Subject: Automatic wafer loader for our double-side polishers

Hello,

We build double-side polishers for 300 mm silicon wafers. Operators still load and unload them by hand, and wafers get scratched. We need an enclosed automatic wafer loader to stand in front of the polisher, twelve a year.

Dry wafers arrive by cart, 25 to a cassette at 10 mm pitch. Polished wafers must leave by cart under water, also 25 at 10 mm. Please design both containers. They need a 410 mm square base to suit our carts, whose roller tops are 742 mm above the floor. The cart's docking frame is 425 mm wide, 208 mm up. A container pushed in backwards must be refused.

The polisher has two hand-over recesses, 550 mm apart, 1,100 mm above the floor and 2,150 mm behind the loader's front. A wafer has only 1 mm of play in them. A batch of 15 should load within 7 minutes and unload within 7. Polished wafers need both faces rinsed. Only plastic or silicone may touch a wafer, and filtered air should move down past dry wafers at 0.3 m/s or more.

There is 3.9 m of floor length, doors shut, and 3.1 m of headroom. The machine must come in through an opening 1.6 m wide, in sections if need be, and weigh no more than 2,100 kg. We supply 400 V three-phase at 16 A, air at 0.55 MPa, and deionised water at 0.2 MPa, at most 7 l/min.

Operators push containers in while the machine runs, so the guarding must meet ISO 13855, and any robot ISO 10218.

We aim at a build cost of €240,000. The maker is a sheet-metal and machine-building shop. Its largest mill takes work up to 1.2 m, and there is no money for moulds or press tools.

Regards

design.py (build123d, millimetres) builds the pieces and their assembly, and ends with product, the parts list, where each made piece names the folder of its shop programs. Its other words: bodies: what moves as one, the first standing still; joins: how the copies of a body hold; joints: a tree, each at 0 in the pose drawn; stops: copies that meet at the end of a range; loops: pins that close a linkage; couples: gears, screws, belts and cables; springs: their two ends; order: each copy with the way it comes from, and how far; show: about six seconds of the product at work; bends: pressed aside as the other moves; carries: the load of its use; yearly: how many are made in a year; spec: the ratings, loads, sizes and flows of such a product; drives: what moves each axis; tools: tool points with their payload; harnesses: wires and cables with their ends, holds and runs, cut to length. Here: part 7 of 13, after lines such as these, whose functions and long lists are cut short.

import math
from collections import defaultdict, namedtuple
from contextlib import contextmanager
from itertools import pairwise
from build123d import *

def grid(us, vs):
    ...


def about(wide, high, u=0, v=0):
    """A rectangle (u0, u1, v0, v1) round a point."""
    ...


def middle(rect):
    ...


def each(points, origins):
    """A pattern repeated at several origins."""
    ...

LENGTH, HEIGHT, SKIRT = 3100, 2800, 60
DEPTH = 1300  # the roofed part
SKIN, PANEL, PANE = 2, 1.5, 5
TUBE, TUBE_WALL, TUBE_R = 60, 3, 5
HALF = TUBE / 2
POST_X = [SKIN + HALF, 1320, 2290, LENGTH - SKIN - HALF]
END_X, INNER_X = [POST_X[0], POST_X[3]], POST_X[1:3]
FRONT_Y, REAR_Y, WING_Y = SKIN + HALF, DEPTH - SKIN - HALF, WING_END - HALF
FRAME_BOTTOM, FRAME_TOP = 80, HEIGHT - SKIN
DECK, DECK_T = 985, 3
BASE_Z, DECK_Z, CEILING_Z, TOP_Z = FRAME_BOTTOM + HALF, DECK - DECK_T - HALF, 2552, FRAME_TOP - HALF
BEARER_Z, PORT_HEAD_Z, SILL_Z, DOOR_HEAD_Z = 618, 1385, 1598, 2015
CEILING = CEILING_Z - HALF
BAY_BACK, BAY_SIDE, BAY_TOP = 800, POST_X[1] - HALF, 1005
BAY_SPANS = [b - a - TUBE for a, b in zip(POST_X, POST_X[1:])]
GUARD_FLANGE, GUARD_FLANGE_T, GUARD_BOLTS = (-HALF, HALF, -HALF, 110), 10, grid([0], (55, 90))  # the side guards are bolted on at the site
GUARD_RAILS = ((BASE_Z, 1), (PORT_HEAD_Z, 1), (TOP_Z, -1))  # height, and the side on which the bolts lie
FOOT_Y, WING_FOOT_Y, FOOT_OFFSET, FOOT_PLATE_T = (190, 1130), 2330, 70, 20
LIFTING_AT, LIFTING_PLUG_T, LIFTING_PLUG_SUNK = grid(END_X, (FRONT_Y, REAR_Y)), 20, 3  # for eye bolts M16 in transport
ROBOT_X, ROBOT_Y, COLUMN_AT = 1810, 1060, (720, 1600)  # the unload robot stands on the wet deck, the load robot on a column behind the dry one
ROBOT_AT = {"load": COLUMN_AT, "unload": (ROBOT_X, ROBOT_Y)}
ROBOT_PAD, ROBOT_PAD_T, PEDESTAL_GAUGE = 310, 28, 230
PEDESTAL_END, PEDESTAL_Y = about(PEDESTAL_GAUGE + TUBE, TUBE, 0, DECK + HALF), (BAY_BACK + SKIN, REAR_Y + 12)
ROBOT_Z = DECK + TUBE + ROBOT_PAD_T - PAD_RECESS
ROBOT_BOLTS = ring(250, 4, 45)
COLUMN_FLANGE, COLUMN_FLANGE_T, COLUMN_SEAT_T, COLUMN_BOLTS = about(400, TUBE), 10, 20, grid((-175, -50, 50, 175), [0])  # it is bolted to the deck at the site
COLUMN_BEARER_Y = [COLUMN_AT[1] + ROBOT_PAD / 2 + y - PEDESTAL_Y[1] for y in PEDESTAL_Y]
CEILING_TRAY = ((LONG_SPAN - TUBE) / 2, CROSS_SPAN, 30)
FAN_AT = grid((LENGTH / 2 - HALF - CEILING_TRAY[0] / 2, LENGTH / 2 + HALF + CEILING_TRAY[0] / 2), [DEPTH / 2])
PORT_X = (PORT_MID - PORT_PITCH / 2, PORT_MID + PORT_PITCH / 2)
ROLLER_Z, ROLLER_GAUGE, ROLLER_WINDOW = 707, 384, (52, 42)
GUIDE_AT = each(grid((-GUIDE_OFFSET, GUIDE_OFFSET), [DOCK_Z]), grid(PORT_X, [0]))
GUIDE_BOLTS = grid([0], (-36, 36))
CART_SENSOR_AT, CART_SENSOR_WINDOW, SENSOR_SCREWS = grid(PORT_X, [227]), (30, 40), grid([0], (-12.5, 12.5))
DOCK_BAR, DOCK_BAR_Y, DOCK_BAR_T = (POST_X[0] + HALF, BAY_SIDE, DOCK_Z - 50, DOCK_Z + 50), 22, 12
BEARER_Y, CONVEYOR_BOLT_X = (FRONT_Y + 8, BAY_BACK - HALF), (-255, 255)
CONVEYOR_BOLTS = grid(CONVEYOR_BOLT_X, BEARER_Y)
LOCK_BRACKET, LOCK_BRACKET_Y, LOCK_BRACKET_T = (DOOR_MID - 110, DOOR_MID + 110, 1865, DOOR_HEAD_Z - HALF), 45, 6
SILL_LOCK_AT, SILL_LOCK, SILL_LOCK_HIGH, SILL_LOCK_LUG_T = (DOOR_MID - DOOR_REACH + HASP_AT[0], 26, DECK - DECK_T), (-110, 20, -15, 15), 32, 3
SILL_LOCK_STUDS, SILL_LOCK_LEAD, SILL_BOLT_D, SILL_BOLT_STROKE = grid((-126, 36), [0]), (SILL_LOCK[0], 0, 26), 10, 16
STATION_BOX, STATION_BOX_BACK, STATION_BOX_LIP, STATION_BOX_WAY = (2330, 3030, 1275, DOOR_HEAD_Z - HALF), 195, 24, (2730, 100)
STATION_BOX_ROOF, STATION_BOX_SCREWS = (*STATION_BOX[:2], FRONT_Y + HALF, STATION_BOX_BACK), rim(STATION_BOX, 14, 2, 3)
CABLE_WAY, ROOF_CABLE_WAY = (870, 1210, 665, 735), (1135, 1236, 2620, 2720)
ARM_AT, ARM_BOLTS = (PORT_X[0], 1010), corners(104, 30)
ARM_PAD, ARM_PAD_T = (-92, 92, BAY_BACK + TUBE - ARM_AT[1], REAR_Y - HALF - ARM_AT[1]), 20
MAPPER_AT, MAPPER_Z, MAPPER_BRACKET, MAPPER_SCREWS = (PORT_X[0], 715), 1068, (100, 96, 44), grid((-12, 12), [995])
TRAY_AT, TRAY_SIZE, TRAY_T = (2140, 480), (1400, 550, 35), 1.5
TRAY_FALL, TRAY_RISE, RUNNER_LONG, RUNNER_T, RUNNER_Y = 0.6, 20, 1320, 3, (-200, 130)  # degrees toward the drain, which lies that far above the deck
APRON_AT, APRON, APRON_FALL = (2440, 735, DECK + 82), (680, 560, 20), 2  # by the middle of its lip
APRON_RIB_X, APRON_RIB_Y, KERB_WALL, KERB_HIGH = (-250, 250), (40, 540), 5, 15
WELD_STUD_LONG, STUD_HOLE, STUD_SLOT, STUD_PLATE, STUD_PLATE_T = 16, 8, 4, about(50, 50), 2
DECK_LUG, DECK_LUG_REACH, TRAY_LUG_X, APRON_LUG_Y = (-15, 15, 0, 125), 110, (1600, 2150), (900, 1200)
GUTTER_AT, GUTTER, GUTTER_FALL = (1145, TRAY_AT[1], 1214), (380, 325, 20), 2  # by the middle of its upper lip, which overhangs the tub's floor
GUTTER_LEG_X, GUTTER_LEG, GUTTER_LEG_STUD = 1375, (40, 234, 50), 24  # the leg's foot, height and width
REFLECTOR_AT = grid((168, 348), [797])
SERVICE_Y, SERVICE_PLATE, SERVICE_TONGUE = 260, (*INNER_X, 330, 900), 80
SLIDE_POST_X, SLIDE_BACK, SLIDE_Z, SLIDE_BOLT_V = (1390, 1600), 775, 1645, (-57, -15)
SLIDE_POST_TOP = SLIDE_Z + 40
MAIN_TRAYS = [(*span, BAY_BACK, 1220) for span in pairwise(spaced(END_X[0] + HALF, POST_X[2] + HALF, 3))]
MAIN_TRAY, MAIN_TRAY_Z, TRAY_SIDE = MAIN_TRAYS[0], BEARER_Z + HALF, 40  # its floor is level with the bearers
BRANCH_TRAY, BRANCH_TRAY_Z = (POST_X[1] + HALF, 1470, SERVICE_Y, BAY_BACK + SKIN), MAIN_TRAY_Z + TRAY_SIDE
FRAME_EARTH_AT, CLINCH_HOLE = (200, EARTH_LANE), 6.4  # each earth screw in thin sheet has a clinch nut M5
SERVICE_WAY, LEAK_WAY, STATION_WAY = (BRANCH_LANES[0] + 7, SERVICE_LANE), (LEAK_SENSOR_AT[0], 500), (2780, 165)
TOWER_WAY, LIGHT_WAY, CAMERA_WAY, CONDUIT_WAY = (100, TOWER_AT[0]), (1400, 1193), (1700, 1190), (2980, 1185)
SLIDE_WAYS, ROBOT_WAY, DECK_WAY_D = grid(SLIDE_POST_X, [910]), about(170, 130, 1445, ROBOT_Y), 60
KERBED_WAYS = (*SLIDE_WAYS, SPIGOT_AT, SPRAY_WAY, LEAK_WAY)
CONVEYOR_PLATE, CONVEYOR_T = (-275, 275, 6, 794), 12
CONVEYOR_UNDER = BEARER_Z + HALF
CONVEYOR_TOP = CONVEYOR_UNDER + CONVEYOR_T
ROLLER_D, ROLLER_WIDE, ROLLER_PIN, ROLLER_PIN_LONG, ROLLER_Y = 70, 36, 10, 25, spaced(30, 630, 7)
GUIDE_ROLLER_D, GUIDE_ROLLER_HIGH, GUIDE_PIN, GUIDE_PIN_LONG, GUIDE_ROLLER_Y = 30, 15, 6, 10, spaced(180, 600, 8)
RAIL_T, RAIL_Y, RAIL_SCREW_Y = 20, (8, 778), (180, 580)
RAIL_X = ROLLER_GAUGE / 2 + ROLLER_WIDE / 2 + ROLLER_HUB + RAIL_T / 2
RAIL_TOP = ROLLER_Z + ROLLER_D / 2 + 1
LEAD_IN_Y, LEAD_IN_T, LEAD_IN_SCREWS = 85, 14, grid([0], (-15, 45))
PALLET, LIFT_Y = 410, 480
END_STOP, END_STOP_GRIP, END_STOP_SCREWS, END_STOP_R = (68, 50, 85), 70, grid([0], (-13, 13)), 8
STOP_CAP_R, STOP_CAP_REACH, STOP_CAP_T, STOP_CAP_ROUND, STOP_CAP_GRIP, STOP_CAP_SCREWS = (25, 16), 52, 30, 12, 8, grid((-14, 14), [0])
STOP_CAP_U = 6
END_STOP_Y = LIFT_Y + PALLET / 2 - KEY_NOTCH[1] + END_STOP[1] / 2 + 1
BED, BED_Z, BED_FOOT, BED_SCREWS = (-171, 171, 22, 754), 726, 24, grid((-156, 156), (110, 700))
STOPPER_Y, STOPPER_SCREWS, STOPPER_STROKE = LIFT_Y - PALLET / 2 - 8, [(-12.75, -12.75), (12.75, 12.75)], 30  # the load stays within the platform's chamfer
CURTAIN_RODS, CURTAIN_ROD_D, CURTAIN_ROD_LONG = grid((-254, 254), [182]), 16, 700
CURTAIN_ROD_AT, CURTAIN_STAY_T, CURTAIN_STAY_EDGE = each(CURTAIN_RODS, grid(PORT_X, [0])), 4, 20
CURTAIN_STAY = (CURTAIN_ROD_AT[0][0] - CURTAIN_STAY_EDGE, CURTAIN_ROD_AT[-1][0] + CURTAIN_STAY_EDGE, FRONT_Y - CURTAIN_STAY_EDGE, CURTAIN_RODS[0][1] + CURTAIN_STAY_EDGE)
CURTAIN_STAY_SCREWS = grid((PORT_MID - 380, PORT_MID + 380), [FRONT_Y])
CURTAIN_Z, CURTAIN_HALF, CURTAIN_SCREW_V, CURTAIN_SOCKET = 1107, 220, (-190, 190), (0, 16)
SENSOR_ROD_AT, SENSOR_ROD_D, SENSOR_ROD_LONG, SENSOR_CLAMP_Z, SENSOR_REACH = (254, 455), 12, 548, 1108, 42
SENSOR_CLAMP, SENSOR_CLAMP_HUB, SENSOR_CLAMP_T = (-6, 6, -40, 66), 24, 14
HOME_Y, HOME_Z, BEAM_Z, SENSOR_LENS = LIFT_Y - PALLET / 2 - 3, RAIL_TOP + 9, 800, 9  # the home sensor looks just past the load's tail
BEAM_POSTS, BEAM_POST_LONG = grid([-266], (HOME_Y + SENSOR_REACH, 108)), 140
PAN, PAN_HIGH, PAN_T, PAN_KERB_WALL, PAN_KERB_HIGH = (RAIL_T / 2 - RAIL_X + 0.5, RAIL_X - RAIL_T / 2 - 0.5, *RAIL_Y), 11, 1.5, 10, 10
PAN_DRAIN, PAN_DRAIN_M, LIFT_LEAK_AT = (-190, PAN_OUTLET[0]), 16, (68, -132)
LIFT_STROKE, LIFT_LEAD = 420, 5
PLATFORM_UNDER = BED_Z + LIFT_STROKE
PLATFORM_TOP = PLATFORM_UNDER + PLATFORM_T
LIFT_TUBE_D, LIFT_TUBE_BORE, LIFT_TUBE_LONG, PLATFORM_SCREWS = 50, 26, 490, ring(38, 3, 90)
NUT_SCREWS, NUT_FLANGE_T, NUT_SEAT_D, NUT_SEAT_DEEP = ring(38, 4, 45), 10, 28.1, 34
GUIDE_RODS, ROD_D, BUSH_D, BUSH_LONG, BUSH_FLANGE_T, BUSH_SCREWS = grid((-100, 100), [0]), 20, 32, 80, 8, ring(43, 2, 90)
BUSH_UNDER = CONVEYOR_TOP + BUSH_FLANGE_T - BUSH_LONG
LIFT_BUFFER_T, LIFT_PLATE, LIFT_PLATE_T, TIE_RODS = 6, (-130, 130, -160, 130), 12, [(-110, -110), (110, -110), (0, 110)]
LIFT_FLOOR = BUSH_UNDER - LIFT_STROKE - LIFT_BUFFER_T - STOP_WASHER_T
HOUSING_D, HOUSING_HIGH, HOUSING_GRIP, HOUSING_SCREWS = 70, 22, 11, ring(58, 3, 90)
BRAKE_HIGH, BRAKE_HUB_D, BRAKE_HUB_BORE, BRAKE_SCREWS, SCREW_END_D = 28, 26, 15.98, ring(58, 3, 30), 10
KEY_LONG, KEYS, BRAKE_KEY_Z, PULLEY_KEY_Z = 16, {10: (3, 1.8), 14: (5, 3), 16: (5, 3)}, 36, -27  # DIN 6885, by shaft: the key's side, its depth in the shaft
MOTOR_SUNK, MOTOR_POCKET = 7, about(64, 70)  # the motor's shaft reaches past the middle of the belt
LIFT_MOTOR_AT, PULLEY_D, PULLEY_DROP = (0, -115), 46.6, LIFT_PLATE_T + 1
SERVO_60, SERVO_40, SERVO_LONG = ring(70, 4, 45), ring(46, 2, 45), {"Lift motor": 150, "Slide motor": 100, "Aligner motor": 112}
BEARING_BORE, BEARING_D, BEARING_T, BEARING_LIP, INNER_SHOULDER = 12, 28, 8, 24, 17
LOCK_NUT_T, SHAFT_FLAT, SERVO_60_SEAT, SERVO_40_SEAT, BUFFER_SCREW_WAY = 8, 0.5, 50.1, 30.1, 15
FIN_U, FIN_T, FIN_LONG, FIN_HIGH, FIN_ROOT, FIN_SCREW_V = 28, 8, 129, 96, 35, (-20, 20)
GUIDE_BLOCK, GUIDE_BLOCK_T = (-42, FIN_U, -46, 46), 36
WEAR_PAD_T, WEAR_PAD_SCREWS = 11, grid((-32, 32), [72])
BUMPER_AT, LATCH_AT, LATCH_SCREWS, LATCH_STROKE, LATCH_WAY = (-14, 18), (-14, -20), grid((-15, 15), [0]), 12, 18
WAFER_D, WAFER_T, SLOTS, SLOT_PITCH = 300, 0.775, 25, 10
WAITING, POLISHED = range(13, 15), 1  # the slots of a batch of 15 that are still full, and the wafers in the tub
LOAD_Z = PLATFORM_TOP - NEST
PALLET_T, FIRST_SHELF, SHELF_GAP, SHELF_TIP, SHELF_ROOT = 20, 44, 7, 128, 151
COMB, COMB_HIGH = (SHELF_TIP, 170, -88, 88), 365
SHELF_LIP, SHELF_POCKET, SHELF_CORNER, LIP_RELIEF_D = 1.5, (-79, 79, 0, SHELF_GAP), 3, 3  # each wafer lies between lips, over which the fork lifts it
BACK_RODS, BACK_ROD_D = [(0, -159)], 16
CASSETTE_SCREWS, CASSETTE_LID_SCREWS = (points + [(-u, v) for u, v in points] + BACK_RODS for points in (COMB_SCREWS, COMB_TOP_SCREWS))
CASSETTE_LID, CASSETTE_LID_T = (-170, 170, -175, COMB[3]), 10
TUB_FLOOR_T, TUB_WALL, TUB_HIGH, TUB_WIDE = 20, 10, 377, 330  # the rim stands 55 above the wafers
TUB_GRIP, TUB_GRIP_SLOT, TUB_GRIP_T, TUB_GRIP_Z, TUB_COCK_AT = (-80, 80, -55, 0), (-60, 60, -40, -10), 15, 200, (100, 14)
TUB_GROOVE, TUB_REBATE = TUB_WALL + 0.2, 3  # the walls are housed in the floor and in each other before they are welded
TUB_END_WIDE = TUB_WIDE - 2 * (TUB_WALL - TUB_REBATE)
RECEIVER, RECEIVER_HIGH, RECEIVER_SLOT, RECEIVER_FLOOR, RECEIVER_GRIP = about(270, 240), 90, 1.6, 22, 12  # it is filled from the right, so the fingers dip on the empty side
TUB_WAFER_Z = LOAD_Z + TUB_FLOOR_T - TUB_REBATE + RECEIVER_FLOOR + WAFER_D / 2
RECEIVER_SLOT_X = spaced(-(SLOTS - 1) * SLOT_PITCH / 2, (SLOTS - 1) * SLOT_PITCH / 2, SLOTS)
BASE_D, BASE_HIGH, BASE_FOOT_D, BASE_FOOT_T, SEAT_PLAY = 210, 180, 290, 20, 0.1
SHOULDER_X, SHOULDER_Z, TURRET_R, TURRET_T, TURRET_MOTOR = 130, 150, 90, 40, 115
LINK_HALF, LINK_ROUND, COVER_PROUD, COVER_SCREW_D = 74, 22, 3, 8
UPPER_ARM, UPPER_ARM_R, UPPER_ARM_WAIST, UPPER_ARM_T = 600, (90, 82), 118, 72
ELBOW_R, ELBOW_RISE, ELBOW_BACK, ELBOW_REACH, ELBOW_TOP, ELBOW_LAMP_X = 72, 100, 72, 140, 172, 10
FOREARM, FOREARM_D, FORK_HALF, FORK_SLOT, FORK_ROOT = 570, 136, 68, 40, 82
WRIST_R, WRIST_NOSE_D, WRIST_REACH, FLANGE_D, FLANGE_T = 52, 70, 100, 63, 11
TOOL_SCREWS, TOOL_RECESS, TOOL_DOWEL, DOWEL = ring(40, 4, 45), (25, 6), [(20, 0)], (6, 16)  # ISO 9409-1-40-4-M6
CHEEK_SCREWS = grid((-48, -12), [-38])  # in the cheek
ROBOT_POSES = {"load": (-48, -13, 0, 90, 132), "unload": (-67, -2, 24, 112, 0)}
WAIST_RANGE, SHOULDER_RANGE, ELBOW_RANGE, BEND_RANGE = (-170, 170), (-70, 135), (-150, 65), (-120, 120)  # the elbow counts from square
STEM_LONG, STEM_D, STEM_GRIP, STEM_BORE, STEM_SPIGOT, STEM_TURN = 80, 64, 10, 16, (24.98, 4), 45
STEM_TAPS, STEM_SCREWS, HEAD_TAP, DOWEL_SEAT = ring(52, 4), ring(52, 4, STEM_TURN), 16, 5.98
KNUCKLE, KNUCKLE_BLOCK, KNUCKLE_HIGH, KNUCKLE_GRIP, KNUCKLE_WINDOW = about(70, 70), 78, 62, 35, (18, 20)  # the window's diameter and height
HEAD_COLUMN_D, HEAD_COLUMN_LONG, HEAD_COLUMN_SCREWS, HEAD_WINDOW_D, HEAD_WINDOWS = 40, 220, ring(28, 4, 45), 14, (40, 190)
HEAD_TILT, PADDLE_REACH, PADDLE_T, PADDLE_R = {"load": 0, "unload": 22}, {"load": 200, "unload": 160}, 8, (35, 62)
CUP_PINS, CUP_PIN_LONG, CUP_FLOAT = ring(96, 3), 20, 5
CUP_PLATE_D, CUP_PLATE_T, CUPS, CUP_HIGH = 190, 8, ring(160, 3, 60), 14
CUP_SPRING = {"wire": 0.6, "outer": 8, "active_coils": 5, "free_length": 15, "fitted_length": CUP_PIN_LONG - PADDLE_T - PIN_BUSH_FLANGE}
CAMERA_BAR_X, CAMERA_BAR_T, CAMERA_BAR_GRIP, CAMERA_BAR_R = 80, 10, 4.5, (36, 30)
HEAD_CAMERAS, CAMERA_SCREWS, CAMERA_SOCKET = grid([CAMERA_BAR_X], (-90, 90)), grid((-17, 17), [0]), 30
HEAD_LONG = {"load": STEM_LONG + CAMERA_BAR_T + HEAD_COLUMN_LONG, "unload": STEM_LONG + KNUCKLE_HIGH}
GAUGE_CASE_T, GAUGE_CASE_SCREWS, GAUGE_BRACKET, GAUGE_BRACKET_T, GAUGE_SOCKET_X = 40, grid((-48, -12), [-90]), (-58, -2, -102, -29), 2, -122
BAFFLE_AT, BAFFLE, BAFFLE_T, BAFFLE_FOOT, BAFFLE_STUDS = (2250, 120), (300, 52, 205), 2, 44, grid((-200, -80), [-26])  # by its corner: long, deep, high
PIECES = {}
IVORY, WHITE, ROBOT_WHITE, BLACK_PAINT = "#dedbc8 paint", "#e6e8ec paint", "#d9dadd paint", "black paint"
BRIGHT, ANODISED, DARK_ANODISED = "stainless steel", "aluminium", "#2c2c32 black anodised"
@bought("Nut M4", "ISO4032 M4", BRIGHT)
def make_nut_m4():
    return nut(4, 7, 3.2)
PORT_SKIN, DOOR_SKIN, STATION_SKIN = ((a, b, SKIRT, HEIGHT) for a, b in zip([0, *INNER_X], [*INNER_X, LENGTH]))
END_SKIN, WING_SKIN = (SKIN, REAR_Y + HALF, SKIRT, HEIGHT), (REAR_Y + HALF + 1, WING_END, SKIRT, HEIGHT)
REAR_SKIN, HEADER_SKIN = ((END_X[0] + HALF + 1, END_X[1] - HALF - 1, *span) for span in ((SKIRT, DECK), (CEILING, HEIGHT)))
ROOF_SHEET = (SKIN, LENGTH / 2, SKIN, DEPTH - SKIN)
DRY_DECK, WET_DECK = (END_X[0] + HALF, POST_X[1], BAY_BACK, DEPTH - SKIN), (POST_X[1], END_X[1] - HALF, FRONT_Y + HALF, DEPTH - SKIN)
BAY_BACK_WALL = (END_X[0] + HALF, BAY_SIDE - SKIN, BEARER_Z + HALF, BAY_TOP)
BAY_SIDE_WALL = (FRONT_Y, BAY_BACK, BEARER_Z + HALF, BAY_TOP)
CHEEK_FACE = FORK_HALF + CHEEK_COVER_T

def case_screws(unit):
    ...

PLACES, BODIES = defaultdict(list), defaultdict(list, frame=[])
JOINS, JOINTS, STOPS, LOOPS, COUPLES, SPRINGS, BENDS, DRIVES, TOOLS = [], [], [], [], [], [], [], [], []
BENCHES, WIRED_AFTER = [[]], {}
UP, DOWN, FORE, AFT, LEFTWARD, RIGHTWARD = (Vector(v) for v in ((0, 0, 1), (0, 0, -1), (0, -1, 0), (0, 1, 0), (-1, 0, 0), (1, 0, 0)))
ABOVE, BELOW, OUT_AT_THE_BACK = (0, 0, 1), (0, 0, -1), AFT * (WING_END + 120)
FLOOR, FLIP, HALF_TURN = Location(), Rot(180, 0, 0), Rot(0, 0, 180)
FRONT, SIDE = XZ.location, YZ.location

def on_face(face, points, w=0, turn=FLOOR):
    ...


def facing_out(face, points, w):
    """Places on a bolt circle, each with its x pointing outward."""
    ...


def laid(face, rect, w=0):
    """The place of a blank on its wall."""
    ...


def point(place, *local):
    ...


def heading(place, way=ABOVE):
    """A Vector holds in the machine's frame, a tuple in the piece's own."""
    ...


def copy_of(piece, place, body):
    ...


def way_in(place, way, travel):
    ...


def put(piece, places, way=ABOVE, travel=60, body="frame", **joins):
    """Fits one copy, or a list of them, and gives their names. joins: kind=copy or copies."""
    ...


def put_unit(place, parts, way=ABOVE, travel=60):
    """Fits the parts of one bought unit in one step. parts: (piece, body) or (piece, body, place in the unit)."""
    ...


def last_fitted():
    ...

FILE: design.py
def screws(kind, d, length, places, body="frame", way=ABOVE):
    """Set screws, and all screws of axes, motors and fans, go in with medium thread locker; those through ABS and polycarbonate go in dry."""
    standard = {"Cap": "ISO4762", "Button": "ISO7380", "Panel": "ISO7380", "Set": "ISO4026"}[kind]
    piece = f"{kind} screw M{d}x{length}"
    PIECES[piece] = {"bought": f"{standard} M{d}x{length}", "finish": IVORY if kind == "Panel" else BRIGHT}
    return put(piece, places, way, length + 30, body)


@contextmanager
def group(name, way, travel=0, place=FLOOR):
    """What is built on the bench and then fitted as one."""
    BENCHES.append([])
    yield
    steps = BENCHES.pop()
    BENCHES[-1] += [{"group": name, "steps": steps}, {"put": [f"@{name}"], **way_in(place, way, travel)}]


def joint(name, kind, on, place, axis=ABOVE, limits=None, **more):
    """A joint and the body that it moves have one name."""
    JOINTS.append({"name": name, "type": kind, "on": on, "moves": name, "at": point(place), "axis": heading(place, axis),
                   **{key: value for key, value in {"range": limits and list(limits), **more}.items() if value}})


def stop(name, value, *between):
    STOPS.append({"joint": name, "at": value, "between": list(between)})


def drive(name, by, rated, peak, speed, brake=False):
    DRIVES.append({"joint": name, "by": by[:2], "rated": rated, "peak": peak, "speed": speed, "brake": brake})


def bearing(place, housing, shaft_body, way=ABOVE, travel=60):
    """Presses a bearing into a housing that stands still, and gives its inner ring."""
    outer, inner = put_unit(place, [("Bearing outer ring", "frame"), ("Bearing inner ring", shaft_body)], way, travel)
    JOINS.append([outer, housing, "press"])
    return inner


def clinch_nut(seat, sheet, body="frame"):
    """It is pressed into the far side of the sheet on which a screw seats."""
    put("Clinch nut", seat * Pos(0, 0, -SKIN) * FLIP, travel=20, body=body, press=sheet)


def copies(piece, shape):
    return [place * shape for place in PLACES[piece]]


CEILINGS = ("Ceiling tray", "Wet bay ceiling tray")
TRAY_LUGS = on_face(FLOOR, grid(TRAY_LUG_X, [TRAY_AT[1] + RUNNER_Y[0] - RUNNER_T]), DECK + STUD_PLATE_T, HALF_TURN)
APRON_LUGS = on_face(FLOOR, grid([APRON_AT[0] + APRON_RIB_X[1] + RUNNER_T / 2], APRON_LUG_Y), DECK + STUD_PLATE_T, Rot(0, 0, -90))
GUTTER_LEGS = [Pos(GUTTER_LEG_X, GUTTER_AT[1], DECK + STUD_PLATE_T) * turn * Pos(0, GUTTER[0] / 2) for turn in (FLOOR, HALF_TURN)]
DECK_STUDS = [*(lug * Pos(0, DECK_LUG_REACH) for lug in TRAY_LUGS + APRON_LUGS), *(leg * Pos(0, GUTTER_LEG_STUD) for leg in GUTTER_LEGS)]
WALL_STUDS = on_face(Pos(*BAFFLE_AT), BAFFLE_STUDS, DECK + STUD_PLATE_T)


def fit_studs(studs, floor):
    for stud in studs:
        put("Weld stud", stud, weld=put("Stud plate", stud * Pos(0, 0, -STUD_PLATE_T), weld=floor))


def fit_frame():
    """The frame is MIG welded in a jig; skin, decks and ceiling are stitch-welded to it; its threads are cut from templates, and all is coated afterwards.
    The stainless wet deck is welded in with 309L filler and masked. The arm's pad and the pedestal come to it finish-machined, and are levelled in the jig; the frame itself goes on no machine.
    The side guards are weldments of their own, so the machine travels 1300 deep."""
    members, feet = {}, []

    def touching(box):
        laps = {name: sorted(min(a[1], b[1]) - max(a[0], b[0]) for a, b in zip(box, other)) for name, other in members.items()}
        return [name for name, lap in laps.items() if abs(lap[0]) < 0.01 and lap[1] > 2 * TUBE_R]

    def weld(piece, place, box, way, travel=80, carries=True):
        name = put(piece, place, way, travel, weld=touching(box))
        if carries:
            members[name] = box
        return name

    def across(c):
        return c - HALF, c + HALF

    def upright(piece, x, y, z0, z1, way):
        weld(piece, Pos(x, y, z0), (across(x), across(y), (z0, z1)), way)

    def along_x(piece, x0, x1, y, z, way=UP, turn=FLOOR):
        return weld(piece, SIDE * Pos(y, z, x0 + HALF) * turn, ((x0 + HALF, x1 - HALF), across(y), across(z)), way)

    def along_y(piece, x, y0, y1, z, way=UP):
        weld(piece, FRONT * Pos(x, z, -y1), (across(x), (y0, y1), across(z)), way)

    def cross_rails(xs, z):
        for x in xs:
            along_y("Cross rail", x, FRONT_Y + HALF, REAR_Y - HALF, z)

    def front_rails(bays, z, y=FRONT_Y):
        return [along_x(("Port bay rail", "Door bay rail", "Station bay rail")[k], POST_X[k], POST_X[k + 1], y, z) for k in bays]

    def facing(piece, rect, y, way, t=SKIN):
        return weld(piece, laid(FRONT, rect, -y - t), (rect[:2], (y, y + t), rect[2:]), way, carries=False)

    def siding(piece, rect, x, way):
        return weld(piece, laid(SIDE, rect, x), ((x, x + SKIN), rect[:2], rect[2:]), way, carries=False)

    def foot_plate(x, y):
        inward = 1 if x < LENGTH / 2 else -1
        feet.append((x + inward * FOOT_OFFSET, y))
        weld("Foot plate", Pos(*feet[-1], FRAME_BOTTOM - FOOT_PLATE_T) * Rot(0, 0, 90 - 90 * inward),
             (across(x), across(y), (FRAME_BOTTOM - FOOT_PLATE_T, FRAME_BOTTOM)), DOWN, carries=False)

    upright("Cabinet post", POST_X[0], FRONT_Y, FRAME_BOTTOM, FRAME_TOP, UP)
    for bay in range(3):
        front_rails([bay], BASE_Z)
        upright("Post", POST_X[bay + 1], FRONT_Y, FRAME_BOTTOM, FRAME_TOP, RIGHTWARD)
    cross_rails(POST_X, BASE_Z)
    for piece, x in zip(("Rear cabinet post", "Rear post"), END_X):
        upright(piece, x, REAR_Y, FRAME_BOTTOM, FRAME_TOP, AFT)
    along_x("Long rail", *END_X, REAR_Y, BASE_Z)
    for x, y in grid(POST_X, FOOT_Y):
        foot_plate(x, y)
    facing("Dock bar", DOCK_BAR, DOCK_BAR_Y, FORE, DOCK_BAR_T)
    cross_rails(POST_X[:1], BEARER_Z)
    for x, y in grid(INNER_X, (SERVICE_Y + HALF, BAY_BACK - HALF, REAR_Y)):
        upright("Deck strut", x, y, BASE_Z + HALF, DECK_Z - HALF, UP)
    facing("Service plate", SERVICE_PLATE, SERVICE_Y - DECK_T, FORE, DECK_T)
    for y in BEARER_Y:
        along_x("Conveyor bearer", *POST_X[:2], y, BEARER_Z, turn=Pos(0, 0, BAY_SPANS[0]) * FLIP)
    for piece, plan, z in (*(("Main cable tray", plan, MAIN_TRAY_Z - SKIN) for plan in MAIN_TRAYS), ("Branch cable tray", BRANCH_TRAY, BRANCH_TRAY_Z - SKIN)):
        weld(piece, Pos(*middle(plan), z), (plan[:2], plan[2:], (z, z + TRAY_SIDE)), UP, carries=False)
    clinch_nut(Pos(*FRAME_EARTH_AT, MAIN_TRAY_Z), "Main cable tray-1")
    along_x("Long rail", *END_X, REAR_Y, DECK_Z)
    cross_rails(POST_X, DECK_Z)
    sill, _ = front_rails((1, 2), DECK_Z)
    put("Weld stud", on_face(Pos(*SILL_LOCK_AT), SILL_LOCK_STUDS), weld=sill)
    front_rails((0, 1), DECK_Z, BAY_BACK + HALF)
    under = DECK - DECK_T - ARM_PAD_T
    weld("Arm pad", Pos(*ARM_AT, under), ([ARM_AT[0] + u for u in ARM_PAD[:2]], [ARM_AT[1] + v for v in ARM_PAD[2:]], (under, DECK - DECK_T)), UP)
    for piece, rect, origin in (("Wet deck", WET_DECK, middle(WET_DECK)), ("Dry deck", DRY_DECK, DRY_DECK[::2])):
        weld(piece, Pos(*origin, DECK - DECK_T), (rect[:2], rect[2:], (DECK - DECK_T, DECK)), UP)
    put("Robot way kerb", Pos(*middle(ROBOT_WAY), DECK), weld="Wet deck-1")
    put("Deck way kerb", on_face(FLOOR, KERBED_WAYS, DECK), weld="Wet deck-1")
    fit_studs(DECK_STUDS + WALL_STUDS, "Wet deck-1")
    put("Column seat", FRONT * Pos(COLUMN_AT[0], DECK + HALF, COLUMN_FLANGE_T - COLUMN_BEARER_Y[0]), UP, weld="Dry deck-1")
    wall = facing("Bay back wall", BAY_BACK_WALL, BAY_BACK - SKIN, FORE)
    JOINS.extend(["Main cable tray-1", other, "weld"] for other in (wall, "Main cable tray-2"))
    siding("Bay side wall", BAY_SIDE_WALL, BAY_SIDE - SKIN, UP)
    with group("unload pedestal", UP, 80):  # welded, stress relieved and milled as a sub-frame; the seams to the deck lie 60 under the pad
        plan = about(ROBOT_PAD, ROBOT_PAD, ROBOT_X, ROBOT_Y)
        weld("Robot pad", Pos(ROBOT_X, ROBOT_Y, DECK + TUBE), (plan[:2], plan[2:], (DECK + TUBE, ROBOT_Z)), UP)
        for side in (-1, 1):
            along_y("Pedestal bearer", ROBOT_X + side * PEDESTAL_GAUGE / 2, *PEDESTAL_Y, DECK + HALF, DOWN)
        for y in (PEDESTAL_Y[0] - SKIN, PEDESTAL_Y[1]):
            facing("Pedestal end plate", (ROBOT_X + PEDESTAL_END[0], ROBOT_X + PEDESTAL_END[1], *PEDESTAL_END[2:]), y, DOWN)
    for x in SLIDE_POST_X:
        upright("Slide post", x, SLIDE_BACK + HALF, DECK, SLIDE_POST_TOP, UP)
        put("Post cap", Pos(x, SLIDE_BACK + HALF, SLIDE_POST_TOP), weld=last_fitted())
    along_x("Port head rail", *POST_X[:2], FRONT_Y, PORT_HEAD_Z)
    front_rails([0], SILL_Z)
    door_head, _ = front_rails((1, 2), DOOR_HEAD_Z)
    put("Lock bracket", laid(FRONT, LOCK_BRACKET, -LOCK_BRACKET_Y - LOCK_BRACKET_T), DOWN, weld=door_head)
    for piece, z in (("Header rail", CEILING_Z), ("Long rail", TOP_Z)):
        front_rails(range(3), z)
        along_x(piece, *END_X, REAR_Y, z)
        cross_rails((*END_X, LENGTH / 2), z)
    for at, post in zip(LIFTING_AT, ("Cabinet post-1", "Post-3", "Rear cabinet post-1", "Rear post-1")):
        put("Lifting plug" if post == "Post-3" else "Cabinet post plug", Pos(*at, FRAME_TOP - LIFTING_PLUG_SUNK - LIFTING_PLUG_T), weld=post)
    for piece, at in zip(CEILINGS, FAN_AT):
        plan = about(*CEILING_TRAY[:2], *at)
        weld(piece, Pos(*at, CEILING), (plan[:2], plan[2:], (CEILING, CEILING + CEILING_TRAY[2])), UP, 300, carries=False)
    for piece, rect in (("Port bay skin", PORT_SKIN), ("Door bay skin", DOOR_SKIN), ("Station bay skin", STATION_SKIN)):
        facing(piece, rect, 0, FORE)
    skirt = put("Station box skirt", FRONT * Pos(middle(STATION_BOX)[0], (STATION_BOX[2] + DECK) / 2, -STATION_BOX_BACK), [UP * 40, OUT_AT_THE_BACK],
                weld=["Station bay skin-1", "Wet deck-1"])
    cheeks = put("Station box cheek", [FRONT * Pos(x, middle(STATION_BOX)[1], -STATION_BOX_BACK) * turn for x, turn in zip(STATION_BOX, (FLOOR, HALF_TURN))],
                 [OUT_AT_THE_BACK], weld=["Station bay skin-1", skirt])
    box_roof = put("Station box roof", laid(FLOOR, STATION_BOX_ROOF, STATION_BOX[3]), [OUT_AT_THE_BACK], weld=cheeks)
    siding("Left skin", END_SKIN, 0, LEFTWARD)
    siding("Right skin", END_SKIN, LENGTH - SKIN, RIGHTWARD)
    JOINS.append(["Right skin-1", "Service plate-1", "weld"])
    facing("Rear skin", REAR_SKIN, DEPTH - SKIN, AFT)
    facing("Header skin", HEADER_SKIN, DEPTH - SKIN, AFT)
    for place, span in ((FLOOR, ROOF_SHEET[:2]), (Pos(LENGTH, DEPTH, 0) * HALF_TURN, (LENGTH / 2, LENGTH - SKIN))):
        weld("Roof sheet", laid(place, ROOF_SHEET, FRAME_TOP), (span, ROOF_SHEET[2:], (FRAME_TOP, HEIGHT)), UP, carries=False)
    fit_duct()
    for piece, x, skin_x, way in zip(("Left side guard", "Right side guard"), END_X, (0, LENGTH - SKIN), (LEFTWARD, RIGHTWARD)):
        members.clear()
        heel, start = REAR_Y + HALF, REAR_Y + HALF + GUARD_FLANGE_T
        flanges = [FRONT * Pos(x, z, -start) * Rot(0, 0, 90 - 90 * side) for z, side in GUARD_RAILS]
        with group(piece.lower(), AFT, 100):
            upright("Post", x, WING_Y, FRAME_BOTTOM, FRAME_TOP, AFT)
            for flange, (z, _) in zip(flanges, GUARD_RAILS):
                along_y("Side guard rail", x, start, WING_Y - HALF, z, FORE)
                weld("Side guard flange", flange, (across(x), (heel, start), across(z)), FORE, carries=False)
            foot_plate(x, WING_FOOT_Y)
            siding(piece, WING_SKIN, skin_x, way)
        screws("Cap", 8, 25, [place for flange in flanges for place in on_face(flange, GUARD_BOLTS, 0, FLIP)])
    put("Levelling foot", on_face(FLOOR, feet), DOWN, 80)
    put("Small grommet", on_face(FLOOR, [TOWER_WAY, LIGHT_WAY], CEILING), DOWN, 20, snap="Ceiling tray-1")
    put("Small grommet", Pos(*CAMERA_WAY, CEILING), DOWN, 20, snap="Wet bay ceiling tray-1")
    put("Large grommet", Pos(*CONDUIT_WAY, CEILING), DOWN, 20, snap="Wet bay ceiling tray-1")
    put("Large deck grommet", Pos(*LEAK_WAY, DECK - DECK_T), travel=20, snap="Wet deck-1")
    put("Large deck grommet", Pos(*STATION_WAY, DECK - DECK_T), DOWN, 20, snap="Wet deck-1")
    put("Large deck grommet", FRONT * Pos(*SERVICE_WAY, -SERVICE_Y), travel=20, snap="Service plate-1")
    put("Large grommet", Pos(*STATION_BOX_WAY, STATION_BOX[3]), travel=20, snap=box_roof)
    put("Roof way trim", SIDE * Pos(*middle(ROOF_CABLE_WAY)), LEFTWARD, 20)


def set_screw(place, shaft, length, body, flat=SHAFT_FLAT):
    """An M4 set screw along the x of place, with its tip on the flat of a shaft of that diameter."""
    screws("Set", 4, length, [place * SIDE * Pos(0, 0, shaft / 2 - flat + length)], body, [(0, 0, 45)])


def fit_key(place, shaft, body):
    side, deep = KEYS[shaft]
    put(f"Key {side}", place * Pos(deep - shaft / 2, 0), [(-10, 0, 0)], body=body)


def fit_lift(name, axis):
    lift, screw, motor = f"{name} lift", f"{name} lift screw", f"{name} lift motor"
    floor = axis * Pos(0, 0, LIFT_FLOOR)
    put("Ball bush", on_face(axis, GUIDE_RODS, CONVEYOR_TOP), travel=90)
    screws("Cap", 5, 20, on_face(axis, each(BUSH_SCREWS, GUIDE_RODS), CONVEYOR_TOP + BUSH_FLANGE_T))
    bush = f"Ball bush-{len(PLACES['Ball bush'])}"
    with group(f"{name} platform", UP, 100):
        foot = axis * Pos(0, 0, PLATFORM_UNDER - LIFT_TUBE_LONG)
        platform = put("Lift platform", axis * Pos(0, 0, PLATFORM_UNDER), body=lift)
        put("Lift tube", foot, BELOW, body=lift)
        put("Lift guide rod", on_face(axis, GUIDE_RODS, BUSH_UNDER), BELOW, body=lift)
        screws("Cap", 5, 16, on_face(axis, PLATFORM_SCREWS, PLATFORM_UNDER + 5), lift)
        screws("Cap", 6, 16, on_face(axis, GUIDE_RODS, PLATFORM_UNDER + 5), lift)
        ball_nut = put("Lift ball nut", foot, BELOW, body=lift)
        screws("Cap", 5, 20, on_face(foot, NUT_SCREWS, -NUT_FLANGE_T, FLIP), lift)
    _, buffer = put("Lift buffer", on_face(axis, GUIDE_RODS, BUSH_UNDER, FLIP), body=lift)
    _, washer = put("Lift stop washer", on_face(axis, GUIDE_RODS, BUSH_UNDER - LIFT_BUFFER_T, FLIP), body=lift)
    put("Lift stop pin", on_face(axis, GUIDE_RODS, BUSH_UNDER, FLIP), body=lift)
    put("Lift tie rod", on_face(axis, TIE_RODS, LIFT_FLOOR), BELOW)
    with group(f"{name} lift drive", DOWN, 120):
        plate = put("Lift bottom plate", floor)
        with group(f"{name} lift bearings", UP, 40):
            housing = put("Lift bearing housing", floor)
            rings = [bearing(floor * Pos(0, 0, z), housing, screw, BELOW) for z in (BEARING_T, 0)]
        screws("Cap", 5, 20, on_face(floor, HOUSING_SCREWS, HOUSING_GRIP))
        brake = floor * Pos(0, 0, HOUSING_HIGH)
        with group(f"{name} lift spindle", UP, 100):  # the brake's hub is pressed over its key from the journal's end
            spindle = put("Lift screw", floor, body=screw, press=rings)
            fit_key(floor * Pos(0, 0, BRAKE_KEY_Z), 16, screw)
            put("Screw brake hub", brake, BELOW, 110, screw, press=spindle)
        put("Bearing lock nut", floor * FLIP, body=screw)
        put("Screw brake", brake, travel=540)
        screws("Cap", 5, 45, on_face(floor, BRAKE_SCREWS, HOUSING_HIGH + BRAKE_HIGH))
        if name == "wet":
            fit_sensor(floor * Pos(*LIFT_LEAK_AT), "Leak sensor")
        seat = floor * Pos(*LIFT_MOTOR_AT)
        servo = put_unit(seat * Pos(0, 0, -MOTOR_SUNK), [("Lift motor", "frame"), ("Lift motor shaft", motor)])
        put("Motor nut plate", seat * Pos(0, 0, -LIFT_PLATE_T) * FLIP)
        screws("Cap", 5, 20, on_face(seat, SERVO_60, 8 - MOTOR_SUNK))
        pulleys = []
        for piece, place, shaft, body in (("Motor pulley", seat, 14, motor), ("Screw pulley", floor, SCREW_END_D, screw)):
            fit_key(place * Pos(0, 0, PULLEY_KEY_Z), shaft, body)
            pulleys.append(put(piece, place * Pos(0, 0, -PULLEY_DROP), BELOW, body=body))
            set_screw(place * Pos(0, 0, -PULLEY_DROP - 5), shaft, 8, body)
        belt = copy_of("Lift belt", floor * Pos(0, 0, -PULLEY_DROP) * Rot(0, 0, -90), "frame")
        BENCHES[-1].append({"put": [belt], "in_place": "wound"})  # the endless belt goes on slack with the motor's pulley; its teeth aren't drawn
    screws("Cap", 8, 30, on_face(floor, TIE_RODS, -LIFT_PLATE_T, FLIP))
    joint(lift, "slide", "frame", axis * Pos(*GUIDE_RODS[0], CONVEYOR_UNDER), UP, (-LIFT_STROKE, 0))
    joint(screw, "hinge", "frame", floor)
    joint(motor, "hinge", "frame", seat)
    stop(lift, 0, buffer, bush)
    stop(lift, -LIFT_STROKE, washer, plate)
    COUPLES.append({"follows": screw, "drive": lift, "ratio": -360 / LIFT_LEAD, "between": [spindle, ball_nut], "unit": True})
    COUPLES.append({"follows": motor, "drive": screw, "between": pulleys, "belt": belt})
    drive(lift, servo, 1400, 4000, 100, brake=True)
    TOOLS.append({"on": platform, "at": point(axis, 0, 0, PLATFORM_TOP), "payload_kg": 60})


def fit_rollers(name, port, side):
    rail = port * Pos(side * RAIL_X, 0, 0)
    hand = "left" if side < 0 else "right"
    inward = SIDE * (FLOOR if side < 0 else FLIP)
    with group(f"{name} {hand} rail", UP, 100):
        put("Roller rail", rail * Pos(0, 0, CONVEYOR_TOP))
        for piece, pin, places in (("Carrying roller", "Roller pin", on_face(rail, grid([-side * RAIL_T / 2], ROLLER_Y), ROLLER_Z, inward)),
                                   ("Guide roller", "Guide roller pin", on_face(rail, grid([0], GUIDE_ROLLER_Y), RAIL_TOP))):
            bodies = [f"{name} {hand} {piece.lower()} {k + 1}" for k in range(len(places))]
            put(piece, places, body=bodies)
            put(pin, places)
            for body, place in zip(bodies, places):
                joint(body, "hinge", "frame", place * Pos(0, 0, 5))
        strip, block = rail * Pos(0, LEAD_IN_Y, RAIL_TOP + LEAD_IN_T / 2), rail * Pos(0, END_STOP_Y, RAIL_TOP)
        put("Lead-in strip", strip * Rot(0, 90 - 90 * side, 0), UP)
        screws("Button", 5, 25, on_face(strip, LEAD_IN_SCREWS, LEAD_IN_T / 2))
        put("End stop", block)
        screws("Cap", 5, 80, on_face(block, END_STOP_SCREWS, END_STOP_GRIP))
        if side < 0:
            put("End stop cap", block * Pos(STOP_CAP_U, 0, END_STOP[2]) * HALF_TURN)
            screws("Cap", 5, 20, on_face(block, STOP_CAP_SCREWS, END_STOP[2] + STOP_CAP_GRIP))
    screws("Cap", 6, 25, on_face(rail, grid([0], RAIL_SCREW_Y), CONVEYOR_UNDER, FLIP))


def fit_conveyor(name, x):
    port = Pos(x, 0, 0)
    with group(f"{name} conveyor", [UP * 410, AFT * 80, UP * 580, OUT_AT_THE_BACK]):
        base = put("Conveyor base", port * Pos(0, 0, CONVEYOR_UNDER))
        if name == "wet":
            with group("conveyor pan", UP, 60):
                pan = put("Conveyor pan", port * Pos(*middle(PAN), CONVEYOR_TOP))
                put("Pan kerb", port * Pos(*middle(PAN), CONVEYOR_TOP + PAN_T), weld=pan)
            put("Pan drain fitting", port * Pos(*PAN_DRAIN, CONVEYOR_UNDER) * FLIP)
        for side in (-1, 1):
            fit_rollers(name, port, side)
        stopper, seat = f"{name} stopper", port * Pos(0, STOPPER_Y, CONVEYOR_TOP)
        drive(stopper, put_unit(seat, [("Stopper cylinder", "frame"), ("Stopper rod", stopper)]), 120, 155, 200)
        screws("Cap", 5, 20, on_face(seat, STOPPER_SCREWS, -CONVEYOR_T, FLIP))
        joint(stopper, "slide", "frame", seat, UP, (0, STOPPER_STROKE))
        fit_lift(name, port * Pos(0, LIFT_Y))
        put("Conveyor bed", port * Pos(*middle(BED), BED_Z + SKIN + PAN_T * (name == "wet")) * Rot(0, 180, 0), UP, 560)
        screws("Cap", 4, 16, on_face(port, BED_SCREWS, CONVEYOR_UNDER, FLIP))
        put("Sensor rod", port * Pos(*SENSOR_ROD_AT, CONVEYOR_TOP))
        screws("Cap", 6, 25, on_face(port, [SENSOR_ROD_AT], CONVEYOR_UNDER, FLIP))
        fit_clamp(port * Pos(*SENSOR_ROD_AT, SENSOR_CLAMP_Z), "Load sensor", PANEL)
        posts = BEAM_POSTS if name == "wet" else BEAM_POSTS[:1]
        put("Beam post", on_face(port, posts, CONVEYOR_TOP))
        screws("Cap", 6, 25, on_face(port, posts, CONVEYOR_UNDER, FLIP))
        fit_clamp(port * Pos(*posts[0], HOME_Z + SENSOR_LENS) * HALF_TURN, "Load sensor")  # the home sensor
        if name == "wet":  # they face the two reflectors
            for clamp in on_face(port, posts, BEAM_Z - SENSOR_LENS, Rot(0, 180, 0)):
                fit_clamp(clamp, "Beam sensor")
    screws("Cap", 6, 20, on_face(port, CONVEYOR_BOLTS, CONVEYOR_TOP), way=[UP * 450, AFT * 60, UP * 400, OUT_AT_THE_BACK])


def fit_sensor(place, piece="Photo sensor", way=ABOVE):
    put(piece, place, way)
    screws("Cap", 3, 12, on_face(place, SENSOR_SCREWS, 6))


def fit_clamp(clamp, sensor, hood=0):
    """hood: the thickness of the sensor's hood, if it has one."""
    seat = clamp * Pos(0, SENSOR_REACH) * FLIP
    put("Sensor clamp", clamp * Pos(0, 0, hood), UP, 120)
    set_screw(clamp * Pos(0, 0, hood + SENSOR_CLAMP_T / 2), SENSOR_ROD_D, 8, "frame", flat=0)
    if hood:
        put("Sensor hood", seat * Pos(0, 0, -hood))
    fit_sensor(seat, sensor)


def fit_dock(name, k):
    fit_sensor(FRONT * Pos(*CART_SENSOR_AT[k], -DOCK_BAR_Y))
    for side, at in zip((-1, 1), GUIDE_AT[2 * k:]):
        block = FRONT * Pos(*at, -DOCK_BAR_Y) * Rot(0, 0, 90 - 90 * side)
        face = block * Pos(0, 0, GUIDE_BLOCK_T)
        with group(f"{name} {'left' if side < 0 else 'right'} cart guide", FORE, 60):
            put("Guide block" if side < 0 else "Latch block", block)
            put("Guide fin", face * Pos(FIN_U, 0) * SIDE)
            screws("Cap", 6, 20, on_face(block * SIDE, grid(FIN_SCREW_V, [GUIDE_BLOCK_T / 2]), FIN_U + FIN_T))
            put("Guide wear pad", face * Pos(FIN_U, 0))
            screws("Button", 5, 10, on_face(face * Pos(FIN_U, 0) * SIDE, WEAR_PAD_SCREWS, -5, FLIP))
        screws("Cap", 8, 30, on_face(block, GUIDE_BOLTS, 18))
        put("Rubber buffer", face * Pos(BUMPER_AT[0], side * BUMPER_AT[1]))


def fit_latch(name, block):
    """Its hoses and cable are connected before it is screwed on."""
    latch, seat = f"{name} cart latch", block * Pos(*LATCH_AT, GUIDE_BLOCK_T)
    drive(latch, put_unit(seat, [("Cart latch", "frame"), ("Cart latch bolt", latch)]), 40, 55, 100)
    screws("Cap", 4, 16, on_face(seat, LATCH_SCREWS, 8))
    joint(latch, "slide", "frame", seat * Pos(0, 0, 21), UP, (0, LATCH_STROKE))


def fit_curtains():
    under = PORT_HEAD_Z - HALF - CURTAIN_STAY_T
    put("Curtain stay", laid(FLOOR, CURTAIN_STAY, under), [DOWN * 40, FORE * 260])
    screws("Cap", 6, 16, on_face(FLOOR, CURTAIN_STAY_SCREWS, under, FLIP), way=[DOWN * 50, FORE * 100])
    put("Curtain rod", on_face(FLOOR, CURTAIN_ROD_AT, CONVEYOR_TOP), [UP * (CURTAIN_ROD_LONG + 20), OUT_AT_THE_BACK])
    screws("Cap", 6, 25, on_face(FLOOR, CURTAIN_ROD_AT, CONVEYOR_UNDER, FLIP), way=[DOWN * 230, FORE * 260])
    for rod in on_face(FLOOR, CURTAIN_ROD_AT, CURTAIN_Z):
        put("Light curtain", rod * Pos(0, CURTAIN_ROD_D / 2), [AFT * 30, UP * 500, OUT_AT_THE_BACK])
        screws("Cap", 4, 25, on_face(rod * FRONT, grid([0], CURTAIN_SCREW_V), CURTAIN_ROD_D / 2))


def fit_ports():
    put("Reflector", on_face(SIDE, REFLECTOR_AT, BAY_SIDE - SKIN, FLIP), glue="Bay side wall-1")
    for k, name in enumerate(("dry", "wet")):
        fit_conveyor(name, PORT_X[k])
        fit_dock(name, k)
    fit_curtains()
    wall, way = Pos(MAPPER_AT[0], BAY_BACK - SKIN), [FORE * 12, DOWN * 20, RIGHTWARD * 60, UP * 160, OUT_AT_THE_BACK]
    with group("mapping sensor", [UP * 60, OUT_AT_THE_BACK]):
        put("Mapping bracket", wall * Pos(0, 0, MAPPER_Z + DECK_T) * Rot(0, 0, -90) * FLIP)
        fit_sensor(Pos(*MAPPER_AT, MAPPER_Z) * Rot(0, 0, 90) * FLIP, "Mapping sensor")
    screws("Button", 4, 8, on_face(wall * FRONT, MAPPER_SCREWS, DECK_T), way=way)

def fit_loads():
    base, body = Pos(PORT_X[0], LIFT_Y, LOAD_Z + PALLET_T), "dry lift"
    with group("cassette", [UP * 560, OUT_AT_THE_BACK]):
        put("Cassette pallet", base * Pos(0, 0, -PALLET_T), body=body, rests="Lift platform-1")
        combs = put("Cassette comb", [base, base * HALF_TURN], body=body)
        put("Cassette back rod", on_face(base, BACK_RODS), body=body)
        put("Cassette top", base * Pos(0, 0, COMB_HIGH), body=body)
        screws("Cap", 6, 25, on_face(base, CASSETTE_SCREWS, -CASSETTE_LID_T, FLIP) + on_face(base, CASSETTE_LID_SCREWS, COMB_HIGH + CASSETTE_LID_T), body)
        put("Wafer", [base * Pos(0, 0, FIRST_SHELF + k * SLOT_PITCH) for k in WAITING], [UP * 2 * SHELF_LIP, AFT * 400], body=body, rests=combs)
    base, body = Pos(PORT_X[1], LIFT_Y, LOAD_Z + TUB_FLOOR_T), "wet lift"
    with group("tub", [UP * 560, OUT_AT_THE_BACK]):  # hot-gas welded
        floor = put("Tub floor", base * Pos(0, 0, -TUB_FLOOR_T), body=body, rests="Lift platform-2")
        receiver = put("Wet receiver", base * Pos(0, 0, -TUB_REBATE), body=body, weld=floor)
        sides = put("Tub side", [base * turn * SIDE * Pos(0, TUB_HIGH / 2 - TUB_REBATE, -TUB_WIDE / 2) for turn in (FLOOR, HALF_TURN)], UP, body=body, weld=floor)
        wall = base * FRONT * Pos(-TUB_END_WIDE / 2, -TUB_REBATE)
        put("Tub end", wall * Pos(0, 0, -PALLET / 2), BELOW, body=body, weld=[floor, *sides])
        front = put("Tub front", wall * Pos(0, 0, PALLET / 2 - TUB_WALL), body=body, weld=[floor, *sides])
        put("Tub grip", base * Pos(0, -PALLET / 2, TUB_GRIP_Z), FORE, body=body, weld=front)
        put("Tub cock", base * FRONT * Pos(*TUB_COCK_AT, PALLET / 2), body=body)
        put("Wafer", [SIDE * Pos(LIFT_Y, TUB_WAFER_Z, PORT_X[1] + x - RECEIVER_SLOT / 2) for x in RECEIVER_SLOT_X[-POLISHED:]], UP, 350, body, rests=receiver)


def fit_actuator(unit, seat, case_body, output_body, turn=0):
    parts = put_unit(seat, [("Cassette arm actuator", case_body), ("Cassette arm output", output_body, Rot(0, 0, turn))], travel=unit.long + 25)
    screws("Cap", unit.m, 12, on_face(seat, case_screws(unit), unit.flange_t), case_body)
    return parts


def fit_camera_bar(bar, body):
    under, sunk = bar * Pos(0, 0, CAMERA_BAR_T), CAMERA_BAR_T - CAMERA_BAR_GRIP
    with group("head cameras", ABOVE, 60, bar):
        put("Head camera bar", bar, body=body)
        put("Head column", under, body=body)
        put("Head camera", [under * Pos(*at) * turn for at, turn in zip(HEAD_CAMERAS, (HALF_TURN, FLOOR))], body=body)
        screws("Cap", 5, 16, on_face(bar, HEAD_COLUMN_SCREWS + each(CAMERA_SCREWS, HEAD_CAMERAS), sunk, FLIP), body)
    screws("Cap", 5, 20, on_face(under, STEM_SCREWS), body)


def fit_head(name, flange):
    body, cups, head = f"{name} flange", f"{name} cup plate", flange * Rot(0, 0, -STEM_TURN)
    foot = head * Pos(0, 0, HEAD_LONG[name]) * Rot(0, HEAD_TILT[name], 0)
    centre = foot * Pos(PADDLE_REACH[name], 0, CUP_PIN_LONG)
    WIRED_AFTER[f"{name.capitalize()} head"] = last_fitted()
    with group(f"{name} stem", ABOVE, 60, flange):  # the dowel is pressed in on the bench, with the stem on the anvil
        stem = put("Head stem", flange, body=body)
        put("Flange dowel", on_face(flange, TOOL_DOWEL, -DOWEL[1] / 2), BELOW, body=body, press=stem)
    screws("Cap", 6, 20, on_face(flange, TOOL_SCREWS, STEM_GRIP), body, [(0, 0, STEM_LONG + 30)])
    if name == "load":
        fit_camera_bar(head * Pos(0, 0, STEM_LONG), body)
    else:
        put("Head knuckle", head * Pos(0, 0, STEM_LONG), body=body)
        screws("Cap", 5, 45, on_face(head, STEM_SCREWS, STEM_LONG + KNUCKLE_GRIP), body, [(0, 0, 2 * KNUCKLE_HIGH)])
    piece, points = ("Head paddle", HEAD_COLUMN_SCREWS) if name == "load" else ("Wet head paddle", STEM_TAPS)
    with group(f"{name} head", ABOVE, 150, foot):
        paddle = put(piece, foot, body=body)
        put("Cup plate bush", on_face(centre, CUP_PINS, -CUP_PIN_LONG), body=body, press=paddle)
        for seat in on_face(centre, CUP_PINS, -CUP_SPRING["fitted_length"]):
            spring = put("Cup plate spring", seat, body=body)
            SPRINGS.append({"copy": spring, "from": [body, point(seat)], "to": [cups, point(seat, 0, 0, CUP_SPRING["fitted_length"])]})
        with group(cups, ABOVE, 60, centre):
            plate = put("Cup plate", centre, body=cups)
            spider = put("Vacuum spider", centre * Rot(0, 180, 0), body=cups, glue=plate)
        pins = put("Cup plate pin", on_face(centre, CUP_PINS, 0, FLIP), body=cups)
        put("Suction cup", on_face(centre, CUPS, CUP_PLATE_T), body=cups)
    screws("Cap", 5, 20, on_face(foot, points, PADDLE_T), body)
    joint(cups, "slide", body, centre, BELOW, (0, CUP_FLOAT))
    stop(cups, 0, pins[0], paddle)
    stop(cups, CUP_FLOAT, spider, paddle)
    TOOLS.append({"on": plate, "at": point(centre, 0, 0, CUP_PLATE_T), "payload_kg": 5.5})  # 10 kg with the heavier head


# Each axis: rated and peak N m, degrees a second. Motors at 3000 rpm: 1000 W through 160:1 for waist and shoulder, 750 W through 100:1 for the elbow,
# 200 W through 100:1 for roll and bend, 100 W through 100:1 for the flange
ROBOT_DRIVES = {"waist": (400, 1000, 110), "shoulder": (400, 1000, 110), "elbow": (190, 480, 180),
                "wrist roll": (48, 110, 180), "wrist bend": (48, 110, 180), "flange": (24, 54, 180)}
ROBOT_LINKS = ("Robot base", "Robot turret", "Upper arm", "Elbow housing", "Forearm", "Wrist housing", "Tool flange")


def fit_robot(name):
    turn, lean, pitch, down, twist = ROBOT_POSES[name]
    bodies = ["frame", *(f"{name} {axis}" for axis in ROBOT_DRIVES)]
    _, waist, shoulder, elbow, roll, bend, flange = bodies
    base = Pos(*ROBOT_AT[name], ROBOT_Z)
    turret = base * Pos(0, 0, BASE_HIGH) * Rot(0, 0, turn)
    arm = turret * Pos(SHOULDER_X, 0, SHOULDER_Z) * Rot(0, lean, 0)
    housing = arm * Pos(0, 0, UPPER_ARM) * Rot(0, pitch - lean, 0)
    forearm = housing * Pos(FOREARM, 0, ELBOW_RISE)
    wrist = forearm * Rot(0, down - pitch, 0)
    tool = wrist * Pos(WRIST_REACH, 0, 0) * Rot(0, 90, 0) * Rot(0, 0, 180 + STEM_TURN + twist)
    with group(f"{name} robot", [UP * 20, OUT_AT_THE_BACK]):
        links = put_unit(FLOOR, list(zip(ROBOT_LINKS, bodies, (base * HALF_TURN, turret, arm, housing, forearm, wrist, tool))))
        fit_head(name, tool)
        if name == "load":
            cheek = forearm * FRONT * Pos(0, 0, CHEEK_FACE)
            with group("vacuum sensor", ABOVE, 60, cheek):
                put("Vacuum sensor bracket", laid(cheek, GAUGE_BRACKET), body=roll)
                put("Vacuum sensor", cheek * Pos(0, 0, GAUGE_BRACKET_T), body=roll)
                screws("Button", 4, 8, on_face(cheek, GAUGE_CASE_SCREWS, 0, FLIP), roll)
            screws("Button", 4, 8, on_face(cheek, CHEEK_SCREWS, GAUGE_BRACKET_T), roll)
    screws("Cap", 12, 40, facing_out(base, ROBOT_BOLTS, BASE_FOOT_T), way=[UP * 130, (60, 0, 0), OUT_AT_THE_BACK])
    # The ranges are the robot's own. The arm has most room toward the polisher;
    # SAFE_SPACE keeps the arm off the guards, and work zones keep it off the other robot and the slide beam
    out = {waist: 90 - turn, shoulder: 45 - lean}
    room = {shoulder: {waist: 90 - turn}, elbow: out, roll: out, bend: {**out, flange: 180 - twist}}
    axes = ((turret, ABOVE, WAIST_RANGE, turn), (arm * Pos(0, LINK_HALF), (0, 1, 0), SHOULDER_RANGE, lean),
            (housing * Pos(0, LINK_HALF), (0, 1, 0), ELBOW_RANGE, pitch - lean), (housing * Pos(ELBOW_REACH, 0, ELBOW_RISE), (1, 0, 0), (-180, 180), 0),
            (wrist, (0, 1, 0), BEND_RANGE, down - pitch), (tool * Pos(0, 0, -FLANGE_T), ABOVE, (-360, 360), twist))
    for (parent, body), pair, (seat, axis, limits, pose), rating in zip(pairwise(bodies), pairwise(links), axes, ROBOT_DRIVES.values()):
        joint(body, "hinge", parent, seat, axis, (limits[0] - pose, limits[1] - pose), after=room.get(body))
        drive(body, list(pair), *rating, brake=True)
